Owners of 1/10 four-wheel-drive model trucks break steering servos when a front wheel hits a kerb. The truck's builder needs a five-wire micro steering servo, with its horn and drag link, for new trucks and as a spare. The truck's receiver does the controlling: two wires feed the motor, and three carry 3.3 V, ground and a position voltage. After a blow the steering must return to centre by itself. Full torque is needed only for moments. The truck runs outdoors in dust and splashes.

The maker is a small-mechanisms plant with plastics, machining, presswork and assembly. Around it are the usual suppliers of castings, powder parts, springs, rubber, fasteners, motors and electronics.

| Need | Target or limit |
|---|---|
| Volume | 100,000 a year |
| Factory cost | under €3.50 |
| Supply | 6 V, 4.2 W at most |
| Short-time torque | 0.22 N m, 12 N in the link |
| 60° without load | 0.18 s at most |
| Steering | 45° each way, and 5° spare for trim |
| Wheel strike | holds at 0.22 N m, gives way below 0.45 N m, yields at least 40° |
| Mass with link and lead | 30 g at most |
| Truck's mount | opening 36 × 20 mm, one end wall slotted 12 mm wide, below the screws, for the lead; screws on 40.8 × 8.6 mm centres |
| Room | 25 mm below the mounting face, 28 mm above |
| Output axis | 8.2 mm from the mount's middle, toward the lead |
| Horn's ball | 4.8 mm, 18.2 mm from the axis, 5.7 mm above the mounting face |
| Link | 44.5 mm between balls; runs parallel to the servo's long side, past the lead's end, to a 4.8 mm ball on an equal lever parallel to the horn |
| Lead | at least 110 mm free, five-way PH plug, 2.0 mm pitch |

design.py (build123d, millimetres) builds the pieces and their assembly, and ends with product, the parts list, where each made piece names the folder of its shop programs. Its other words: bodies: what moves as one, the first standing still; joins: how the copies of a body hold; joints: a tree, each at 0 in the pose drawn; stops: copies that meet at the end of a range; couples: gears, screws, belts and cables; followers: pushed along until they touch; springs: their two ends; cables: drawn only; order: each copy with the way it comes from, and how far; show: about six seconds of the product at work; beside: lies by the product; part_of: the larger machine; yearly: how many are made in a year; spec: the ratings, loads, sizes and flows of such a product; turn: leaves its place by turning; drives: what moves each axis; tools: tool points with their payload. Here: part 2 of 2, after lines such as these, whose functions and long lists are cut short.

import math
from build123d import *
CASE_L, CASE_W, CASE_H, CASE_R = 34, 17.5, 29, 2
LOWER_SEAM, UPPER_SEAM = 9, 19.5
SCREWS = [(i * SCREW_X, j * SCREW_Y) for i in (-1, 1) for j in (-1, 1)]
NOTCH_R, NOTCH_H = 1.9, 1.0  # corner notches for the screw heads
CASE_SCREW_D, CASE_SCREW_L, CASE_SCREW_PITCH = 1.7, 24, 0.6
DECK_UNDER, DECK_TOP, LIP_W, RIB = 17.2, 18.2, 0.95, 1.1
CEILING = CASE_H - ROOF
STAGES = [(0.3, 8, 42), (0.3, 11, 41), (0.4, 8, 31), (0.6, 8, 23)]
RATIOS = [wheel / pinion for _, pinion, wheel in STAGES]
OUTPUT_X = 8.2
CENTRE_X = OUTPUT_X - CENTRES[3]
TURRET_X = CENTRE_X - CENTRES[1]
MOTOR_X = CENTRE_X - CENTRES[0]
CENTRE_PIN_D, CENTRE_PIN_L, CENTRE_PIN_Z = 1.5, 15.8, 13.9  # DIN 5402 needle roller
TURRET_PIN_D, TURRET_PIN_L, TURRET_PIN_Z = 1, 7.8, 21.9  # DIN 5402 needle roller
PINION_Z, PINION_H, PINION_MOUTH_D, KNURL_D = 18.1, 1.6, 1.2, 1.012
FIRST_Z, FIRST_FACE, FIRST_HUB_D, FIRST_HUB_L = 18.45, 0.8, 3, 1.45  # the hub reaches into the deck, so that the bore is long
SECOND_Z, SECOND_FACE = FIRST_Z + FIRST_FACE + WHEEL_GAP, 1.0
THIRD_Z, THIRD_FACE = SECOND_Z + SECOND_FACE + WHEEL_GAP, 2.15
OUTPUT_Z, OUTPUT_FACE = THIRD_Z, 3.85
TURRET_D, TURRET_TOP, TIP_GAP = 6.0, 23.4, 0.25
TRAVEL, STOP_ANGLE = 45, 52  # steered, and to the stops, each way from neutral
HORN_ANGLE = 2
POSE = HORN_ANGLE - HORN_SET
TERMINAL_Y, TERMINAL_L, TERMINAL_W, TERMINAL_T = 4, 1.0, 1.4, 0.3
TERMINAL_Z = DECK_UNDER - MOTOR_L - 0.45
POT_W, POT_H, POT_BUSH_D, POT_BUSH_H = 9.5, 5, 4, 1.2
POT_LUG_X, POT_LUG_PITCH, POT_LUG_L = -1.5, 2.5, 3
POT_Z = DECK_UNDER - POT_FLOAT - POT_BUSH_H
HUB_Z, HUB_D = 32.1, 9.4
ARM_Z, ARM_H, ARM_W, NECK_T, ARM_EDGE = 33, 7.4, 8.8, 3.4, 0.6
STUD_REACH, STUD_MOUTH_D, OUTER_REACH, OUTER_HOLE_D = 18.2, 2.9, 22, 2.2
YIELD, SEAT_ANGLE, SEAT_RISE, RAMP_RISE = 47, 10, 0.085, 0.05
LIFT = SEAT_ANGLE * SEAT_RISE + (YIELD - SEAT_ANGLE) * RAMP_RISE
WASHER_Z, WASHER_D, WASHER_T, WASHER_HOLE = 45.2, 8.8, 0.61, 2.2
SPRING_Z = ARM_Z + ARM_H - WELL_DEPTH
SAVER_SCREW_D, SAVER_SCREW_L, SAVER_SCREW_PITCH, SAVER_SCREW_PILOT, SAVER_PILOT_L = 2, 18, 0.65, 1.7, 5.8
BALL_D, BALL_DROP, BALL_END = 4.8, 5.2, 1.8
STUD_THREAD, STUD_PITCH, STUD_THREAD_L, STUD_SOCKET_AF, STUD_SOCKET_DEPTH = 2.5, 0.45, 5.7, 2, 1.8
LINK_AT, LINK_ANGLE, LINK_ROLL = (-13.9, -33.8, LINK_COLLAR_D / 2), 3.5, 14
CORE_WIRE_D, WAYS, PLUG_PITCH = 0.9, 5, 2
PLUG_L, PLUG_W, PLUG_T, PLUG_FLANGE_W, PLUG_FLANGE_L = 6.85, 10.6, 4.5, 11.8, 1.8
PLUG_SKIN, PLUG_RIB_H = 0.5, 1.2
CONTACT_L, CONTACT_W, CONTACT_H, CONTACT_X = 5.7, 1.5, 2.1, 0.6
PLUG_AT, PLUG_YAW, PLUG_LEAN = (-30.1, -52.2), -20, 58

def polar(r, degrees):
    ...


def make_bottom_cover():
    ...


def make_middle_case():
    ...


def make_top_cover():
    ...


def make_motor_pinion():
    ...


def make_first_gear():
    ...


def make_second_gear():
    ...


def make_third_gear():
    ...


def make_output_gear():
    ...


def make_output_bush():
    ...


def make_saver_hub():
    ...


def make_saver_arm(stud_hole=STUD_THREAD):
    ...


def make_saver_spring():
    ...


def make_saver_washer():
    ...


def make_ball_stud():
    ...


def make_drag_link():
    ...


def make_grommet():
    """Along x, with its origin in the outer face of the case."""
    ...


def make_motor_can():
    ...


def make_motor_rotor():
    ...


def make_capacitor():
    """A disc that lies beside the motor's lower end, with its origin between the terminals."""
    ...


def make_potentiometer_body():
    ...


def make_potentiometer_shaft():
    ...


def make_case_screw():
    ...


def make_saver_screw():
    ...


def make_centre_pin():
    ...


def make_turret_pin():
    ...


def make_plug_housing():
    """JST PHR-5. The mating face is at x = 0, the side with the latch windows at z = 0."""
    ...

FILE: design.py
def make_plug_contact():
    """JST SPH crimp contact, along x."""
    with BuildPart() as contact:
        Box(CONTACT_L, CONTACT_W, CONTACT_H, align=(Align.MIN, Align.CENTER, Align.CENTER))
        with BuildSketch(Plane.YZ):
            Rectangle(0.5, 0.5)
        extrude(amount=2.8, mode=Mode.SUBTRACT)
        with BuildSketch(Plane.YZ.offset(CONTACT_L)):
            Circle(CORE_WIRE_D / 2 + 0.05)
        extrude(amount=-2, mode=Mode.SUBTRACT)
    return contact.part


THIRD_TURN = -POSE * RATIOS[3]
SECOND_TURN = -THIRD_TURN * RATIOS[2]
FIRST_TURN = -SECOND_TURN * RATIOS[1]
MOTOR_TURN = -FIRST_TURN * RATIOS[0] + 180 / STAGES[0][1]
STUD_X, STUD_Y = OUTPUT_X + polar(STUD_REACH, HORN_ANGLE - 90)[0], polar(STUD_REACH, HORN_ANGLE - 90)[1]
PLUG_Z = PLUG_FLANGE_W / 2 * math.sin(math.radians(PLUG_LEAN)) + (PLUG_T - PLUG_RIB_H) * math.cos(math.radians(PLUG_LEAN))
PLUG_PLACE = Location((*PLUG_AT, PLUG_Z), PLUG_YAW) * Rot(X=PLUG_LEAN)
CONTACTS = [PLUG_PLACE * Location((CONTACT_X, k * PLUG_PITCH, -PLUG_SKIN - CONTACT_H / 2)) for k in (2, 1, 0, -1, -2)]

# The flat lead's middle from the grommet to the plug: x, y, z and its roll about itself
GROMMET_WAY = (14.5, 18)  # the lead runs straight between these
LEAD = [(19.5, 0, 9, 0), (23, -0.9, 8.6, 5), (26.6, -3.1, 8, 20), (30.9, -8.9, 6.6, 35), (34.4, -16.9, 4.6, 25), (39, -25.4, 3.4, 35),
        (42.7, -35.2, 2.7, 55), (43.6, -42, 2.4, 80), (41.7, -46.2, 2.3, 100), (35, -49.6, 2.2, 120), (22.7, -53.6, 1.7, 145),
        (13, -53.5, 1.9, 160), (2, -53.1, 2.2, 160), (-8.8, -53.3, 2.8, 145), (-13, -53.1, 3.4, 135)]
COLOURS = ["black", "red", "white", "#f0b020", "#8a5030"]


def core_way(k):
    """One core of the lead, from its solder joint to its contact; 0 is black, 4 is brown."""
    side = (WAYS // 2 - k) * CORE_WIRE_D
    if k < 2:  # down to the motor's terminals
        y = (TERMINAL_Y, -TERMINAL_Y)[k]
        inside = [(MOTOR_X + TERMINAL_W / 2, y, TERMINAL_Z), (-2, y, TERMINAL_Z + 0.1), (3, (y + side) / 2, 3), (7.5, side + y / 20, 5), (10.8, side, 7.8)]
    else:  # to the potentiometer's lugs
        y = (3 - k) * POT_LUG_PITCH
        inside = [(OUTPUT_X + POT_LUG_X + 0.15, y, POT_Z - POT_H - POT_LUG_L + 1.3), (10.5, 0.2 * y + 0.8 * side, LOWER_SEAM + 0.6)]
    points = [Vector(p) for p in inside] + [Vector(x, side, LOWER_SEAM) for x in GROMMET_WAY]
    middle = [Vector(GROMMET_WAY[-1], 0, LOWER_SEAM)] + [Vector(row[:3]) for row in LEAD] + [CONTACTS[2].position]
    for before, here, after, row in zip(middle, middle[1:], middle[2:], LEAD):
        along = ((after - here).normalized() + (here - before).normalized()).normalized()
        left = Vector(0, 0, 1).cross(along).normalized()
        points.append(here + left.rotate(Axis((0, 0, 0), along), row[3]) * side)
    points += [(CONTACTS[k] * Location((x, 0, 0))).position for x in (CONTACT_L + 2, CONTACT_L - 0.5)]
    legs = [(b - a).normalized() for a, b in zip(points, points[1:])]
    ways = [legs[0], *(a + b for a, b in zip(legs, legs[1:])), legs[-1]]
    ways[len(inside)] = legs[len(inside)]
    return [["case", list(p), list(way.normalized())] for p, way in zip(points, ways)]


if __name__ == "__main__":
    case_screw, contact = make_case_screw(), make_plug_contact()
    assembly = Compound(children=[
        Location() * make_middle_case(),  # Middle case-1
        Location() * make_bottom_cover(),  # Bottom cover-1
        Location() * make_top_cover(),  # Top cover-1
        *[Location((x, y, NOTCH_H), (180, 0, 0)) * case_screw for x, y in SCREWS],  # Case screw
        Location((MOTOR_X, 0, DECK_UNDER)) * make_motor_can(),  # Motor can-1
        Location((MOTOR_X, 0, DECK_UNDER)) * make_motor_rotor(),  # Motor rotor-1
        Location((MOTOR_X, 0, TERMINAL_Z)) * make_capacitor(),  # Capacitor-1
        Location((MOTOR_X, 0, PINION_Z), MOTOR_TURN) * make_motor_pinion(),  # Motor pinion-1
        Location((CENTRE_X, 0, CENTRE_PIN_Z)) * make_centre_pin(),  # Centre pin-1
        Location((TURRET_X, 0, TURRET_PIN_Z)) * make_turret_pin(),  # Turret pin-1
        Location((CENTRE_X, 0, FIRST_Z), FIRST_TURN) * make_first_gear(),  # First gear-1
        Location((TURRET_X, 0, SECOND_Z), SECOND_TURN) * make_second_gear(),  # Second gear-1
        Location((CENTRE_X, 0, THIRD_Z), THIRD_TURN) * make_third_gear(),  # Third gear-1
        Location((OUTPUT_X, 0, OUTPUT_Z), POSE) * make_output_gear(),  # Output gear-1
        Location((OUTPUT_X, 0, CEILING)) * make_output_bush(),  # Output bush-1
        Location((OUTPUT_X, 0, POT_Z)) * make_potentiometer_body(),  # Potentiometer body-1
        Location((OUTPUT_X, 0, POT_Z), POSE) * make_potentiometer_shaft(),  # Potentiometer shaft-1
        Location((CASE_L / 2, 0, LOWER_SEAM)) * make_grommet(),  # Grommet-1
        Location((OUTPUT_X, 0, HUB_Z), HORN_ANGLE) * make_saver_hub(),  # Saver hub-1
        Location((OUTPUT_X, 0, ARM_Z), HORN_ANGLE) * make_saver_arm(),  # Saver arm-1
        Location((OUTPUT_X, 0, SPRING_Z)) * make_saver_spring(),  # Saver spring-1
        Location((OUTPUT_X, 0, WASHER_Z)) * make_saver_washer(),  # Saver washer-1
        Location((OUTPUT_X, 0, WASHER_Z + WASHER_T), POSE) * make_saver_screw(),  # Saver screw-1
        Location((STUD_X, STUD_Y, ARM_Z)) * make_ball_stud(),  # Ball stud-1
        Location(LINK_AT, LINK_ANGLE) * Rot(X=LINK_ROLL) * make_drag_link(),  # Drag link-1
        PLUG_PLACE * make_plug_housing(),  # Plug housing-1
        *[place * contact for place in CONTACTS],  # Plug contact
    ])

UP, DOWN = [0, 0, 1], [0, 0, -1]
MOTOR = "brushed DC motor N20, 6 V, 15000 rpm, stall 1.8 mNm at 0.7 A, knurled shaft"
POTENTIOMETER = "servo potentiometer 5 kOhm linear, 9.5 mm square, 270 deg"
PLUG = "plug JST PH 2.0, 5 ways with crimp contacts, 2 A"
CASE_SCREWS = [f"Case screw-{n}" for n in range(1, len(SCREWS) + 1)]
PLUG_CONTACTS = [f"Plug contact-{n}" for n in range(1, WAYS + 1)]


def forming_thread(d, pitch, length):
    return [{"male": True, "d": d, "pitch": -pitch, "from": [0, 0, 0], "to": [0, 0, -length]}]


product = {
    "name": "Five-wire steering servo with saver horn and drag link",
    "yearly": 100000,
    "pieces": {
        "Middle case": {"folder": "middle_case", "material": "ABS", "finish": "black plastic"},
        "Bottom cover": {"folder": "bottom_cover", "material": "ABS", "finish": "black plastic"},
        "Top cover": {"folder": "top_cover", "material": "ABS", "finish": "black plastic"},
        "Motor pinion": {"folder": "motor_pinion", "material": "brass C360", "finish": "brass"},
        "First gear": {"folder": "first_gear", "material": "acetal (POM)", "finish": "white plastic"},
        "Second gear": {"folder": "second_gear", "material": "PBT-GF30", "finish": "#f0ead8 plastic"},
        "Third gear": {"folder": "third_gear", "material": "PA6-GF30", "finish": "#d8d2b8 plastic"},
        "Output gear": {"folder": "output_gear", "material": "PBT-GF30", "finish": "#f0ead8 plastic"},
        "Output bush": {"folder": "output_bush", "material": "sintered bronze", "finish": "bronze"},
        "Grommet": {"folder": "grommet", "material": "rubber NBR", "finish": "black rubber"},
        "Saver hub": {"folder": "saver_hub", "material": "acetal (POM)", "finish": "black plastic"},
        "Saver arm": {"folder": "saver_arm", "material": "PA6-GF30", "finish": "#202226 plastic",
                      "threads": [{"male": False, "d": STUD_THREAD, "pitch": STUD_PITCH, "from": [0, -STUD_REACH, 0], "to": [0, -STUD_REACH, STUD_THREAD_L]}]},
        "Saver spring": {"folder": "saver_spring", "material": "spring steel", "finish": "steel"},
        "Saver washer": {"folder": "saver_washer", "material": "steel DC01", "finish": "nickel"},
        "Ball stud": {"folder": "ball_stud", "material": "cold-heading steel C10C", "finish": "nickel",
                      "threads": [{"male": True, "d": STUD_THREAD, "pitch": STUD_PITCH, "from": [0, 0, STUD_PITCH], "to": [0, 0, STUD_THREAD_L]}]},
        "Drag link": {"folder": "drag_link", "material": "PA6", "finish": "#202226 plastic"},
        "Motor can": {"bought": MOTOR, "material": "steel", "finish": "zinc steel", "grams": 4},
        "Motor rotor": {"bought": MOTOR, "material": "steel", "finish": "copper", "grams": 1.5},
        "Capacitor": {"bought": "ceramic disc capacitor 100 nF 50 V", "material": "ceramic", "finish": "#d08a30 plastic", "grams": 0.1},
        "Potentiometer body": {"bought": POTENTIOMETER, "material": "PBT", "finish": "#2f7d4a plastic", "grams": 0.9},
        "Potentiometer shaft": {"bought": POTENTIOMETER, "material": "brass", "finish": "brass", "grams": 0.4},
        "Centre pin": {"bought": f"needle roller DIN 5402 {CENTRE_PIN_D} x {CENTRE_PIN_L}, hardened and ground", "material": "bearing steel 100Cr6", "finish": "steel", "grams": 0.22},
        "Turret pin": {"bought": f"needle roller DIN 5402 {TURRET_PIN_D} x {TURRET_PIN_L}, hardened and ground", "material": "bearing steel 100Cr6", "finish": "steel", "grams": 0.05},
        "Case screw": {"bought": f"thread-forming screw for plastics {CASE_SCREW_D} x {CASE_SCREW_L}, low pan head, cross recess PH0", "material": "steel",
                       "finish": "blackened steel", "grams": 0.45, "threads": forming_thread(CASE_SCREW_D, CASE_SCREW_PITCH, CASE_SCREW_L)},
        "Saver screw": {"bought": f"thread-forming screw for plastics {SAVER_SCREW_D} x {SAVER_SCREW_L}, low pan head, cross recess PH1", "material": "steel",
                        "finish": "blackened steel", "grams": 0.5, "threads": forming_thread(SAVER_SCREW_D, SAVER_SCREW_PITCH, SAVER_SCREW_L)},
        "Plug housing": {"bought": PLUG, "material": "PA6", "finish": "white plastic", "grams": 0.2},
        "Plug contact": {"bought": PLUG, "material": "phosphor bronze", "finish": "tin", "grams": 0.04},
    },
    "bodies": {
        "case": ["Middle case-1"],
        "output": ["Output gear-1", "Potentiometer shaft-1", "Saver hub-1", "Saver spring-1", "Saver washer-1", "Saver screw-1"],
        "arm": ["Saver arm-1", "Ball stud-1"],
        "third gear": ["Third gear-1"],
        "second gear": ["Second gear-1"],
        "first gear": ["First gear-1"],
        "rotor": ["Motor rotor-1", "Motor pinion-1"],
    },
    "joins": [
        ["Motor can-1", "Middle case-1", "press"],  # between the ribs; its flats key it, and the bottom cover's ring holds it up
        ["Potentiometer body-1", "Middle case-1", "press"],  # lightly, between the four leaves
        ["Saver hub-1", "Output gear-1", "press"],  # on the serrations
        ["Motor pinion-1", "Motor rotor-1", "press"],  # on the shaft's knurl
        ["Capacitor-1", "Motor can-1", "solder"],
        ["Output bush-1", "Top cover-1", "press"],  # its flats key it; lip and thrust collar shut it in
        ["Potentiometer shaft-1", "Output gear-1", "press"],  # on the crush ribs
        ["Ball stud-1", "Saver arm-1", "glue"],  # a drop on its thread locks it
    ],
    "joints": [
        # From stop to stop; the truck steers by TRAVEL each way, which leaves 7 deg for trim and the potentiometer's error
        {"name": "steering", "type": "hinge", "on": "case", "moves": "output", "at": [OUTPUT_X, 0, CEILING], "axis": UP, "range": [-STOP_ANGLE - POSE, STOP_ANGLE - POSE]},
        # Greased (friction 0.05 to 0.12), the arm starts to climb at 0.25 to 0.3 N m and passes 0.3 to 0.36 at most.
        # Its lobes meet the hub's tooth while they are still on the ramps, so it drops back from anywhere in its range
        {"name": "saver", "type": "turn-slide", "on": "output", "moves": "arm", "at": [OUTPUT_X, 0, SPRING_Z], "axis": UP,
         "range": {"turn": [-YIELD, YIELD], "slide": [0, LIFT]}},
        {"name": "third gear", "type": "hinge", "on": "case", "moves": "third gear", "at": [CENTRE_X, 0, THIRD_Z], "axis": UP},
        {"name": "second gear", "type": "hinge", "on": "case", "moves": "second gear", "at": [TURRET_X, 0, TURRET_TOP], "axis": UP},
        {"name": "first gear", "type": "hinge", "on": "case", "moves": "first gear", "at": [CENTRE_X, 0, FIRST_Z], "axis": UP},
        {"name": "rotor", "type": "hinge", "on": "case", "moves": "rotor", "at": [MOTOR_X, 0, DECK_UNDER], "axis": UP},
    ],
    "stops": [{"joint": "steering", "at": side * STOP_ANGLE - POSE, "between": ["Output gear-1", "Middle case-1"]} for side in (-1, 1)]
    + [{"joint": "saver.turn", "at": side * YIELD, "between": ["Saver arm-1", "Saver hub-1"]} for side in (-1, 1)],
    "couples": [
        {"follows": "third gear", "drive": "steering", "ratio": -RATIOS[3], "between": ["Third gear-1", "Output gear-1"]},
        {"follows": "second gear", "drive": "third gear", "ratio": -RATIOS[2], "between": ["Second gear-1", "Third gear-1"]},
        {"follows": "first gear", "drive": "second gear", "ratio": -RATIOS[1], "between": ["First gear-1", "Second gear-1"]},
        {"follows": "rotor", "drive": "first gear", "ratio": -RATIOS[0], "between": ["Motor pinion-1", "First gear-1"]},
    ],
    "followers": [{"joint": "saver.slide", "between": ["Saver arm-1", "Saver hub-1"], "toward": -1}],
    "springs": [{"copy": "Saver spring-1", "from": ["arm", [OUTPUT_X, 0, SPRING_Z]], "to": ["output", [OUTPUT_X, 0, WASHER_Z]]}],
    # 1.8 mN m x 218 x 0.65 = 0.255 N m at stall; 15,000 rpm / 218 = 410 deg/s without load
    "drives": [{"joint": "steering", "by": ["Motor can-1", "Motor rotor-1"], "rated": 0.22, "peak": 0.255, "speed": 410, "brake": False}],
    "tools": [{"on": "Ball stud-1", "at": [STUD_X, STUD_Y, ARM_Z - BALL_DROP], "payload_kg": 1.2}],
    # Motor rail: 6 V, 0.7 A at stall, from the H-bridge of the truck's receiver, on the black and red cores (AWG 28, contacts for 2 A).
    # Sensor rail: 3.3 V, 0.7 mA, from the receiver, on the white and brown cores; the wiper returns on yellow to its analogue input.
    # There is no board, brake or stop button in the servo: the truck's switch and its low-voltage cut-off stop the drive.
    # The cores are soldered inside, crimped in the plug, and bonded in the grommet, whose flange takes a pull; these joins aren't listed
    "cables": [{"d": CORE_WIRE_D, "finish": f"{colour} plastic", "through": core_way(k)} for k, colour in enumerate(COLOURS)],
    "order": [
        {"put": ["Middle case-1"]},
        {"group": "motor", "steps": [
            {"put": ["Motor can-1", "Motor rotor-1"]},
            {"put": ["Motor pinion-1"], "from": UP, "travel": 5},
            {"put": ["Capacitor-1"], "from": [1, 0, 0], "travel": 12}]},
        {"put": ["@motor"], "from": DOWN, "travel": 16},
        {"put": ["Potentiometer body-1", "Potentiometer shaft-1"], "from": DOWN, "travel": 20},
        {"put": ["Grommet-1"], "from": DOWN, "travel": 12},
        {"put": ["Bottom cover-1"], "from": DOWN, "travel": 14},
        {"put": ["Centre pin-1", "Turret pin-1"], "from": UP, "travel": 12},
        {"put": ["First gear-1"], "from": UP, "travel": 14},
        {"put": ["Second gear-1"], "from": UP, "travel": 14},
        {"put": ["Output gear-1"], "from": UP, "travel": 14},
        {"put": ["Third gear-1"], "from": UP, "travel": 16},
        {"group": "cover", "steps": [
            {"put": ["Top cover-1"]},
            {"put": ["Output bush-1"], "from": DOWN, "travel": 14}]},
        {"put": ["@cover"], "from": UP, "travel": 20},
        {"put": CASE_SCREWS, "from": DOWN, "travel": 28},
        {"put": ["Saver hub-1"], "from": UP, "travel": 8},
        {"group": "horn", "steps": [
            {"put": ["Saver arm-1"]},
            {"put": ["Ball stud-1"], "from": DOWN, "travel": 8}]},
        {"put": ["@horn"], "from": UP, "travel": 22},
        {"put": ["Saver spring-1"], "from": UP, "travel": 12},
        {"put": ["Saver washer-1"], "from": UP, "travel": 5},
        {"put": ["Saver screw-1"], "from": UP, "travel": 20},
        {"put": ["Plug housing-1", *PLUG_CONTACTS], "from": UP, "travel": 15},
        {"put": ["Drag link-1"], "from": UP, "travel": 15},
    ],
    "show": [
        {"move": {"steering": TRAVEL - POSE}, "seconds": 1},
        {"move": {"steering": -TRAVEL - POSE}, "seconds": 1.5},
        {"move": {"steering": 0}, "seconds": 1},
        {"move": {"saver.turn": TRAVEL}, "seconds": 0.7},
        {"move": {"saver.turn": -TRAVEL}, "seconds": 1.1},
        {"move": {"saver.turn": 0}, "seconds": 0.7},
    ],
    # The link is packed loose. In the truck it runs from the stud along the case, past the lead's end, to a bellcrank that lies parallel to the horn:
    # two ball joints that turn freely and tilt 15 deg. Its eye clears the cover by 1.8 at full lock and by 0.3 at the stop
    "beside": ["Drag link-1"],
    "part_of": "1/10 model truck",
    # The horn is made for the link's load: along the shaft, its neck and the spline bear 30 N at the ball.
    "spec": {"grams": 23, "volts": 6, "watts": 4.2, "loads": [{"joint": "steering", "newton_metres": 0.22},
             {"on": "Ball stud-1", "newtons": round(220 / STUD_REACH, 1), "way": [1, 0, 0], "at": [STUD_X, STUD_Y, ARM_Z - BALL_DROP]}]},
}
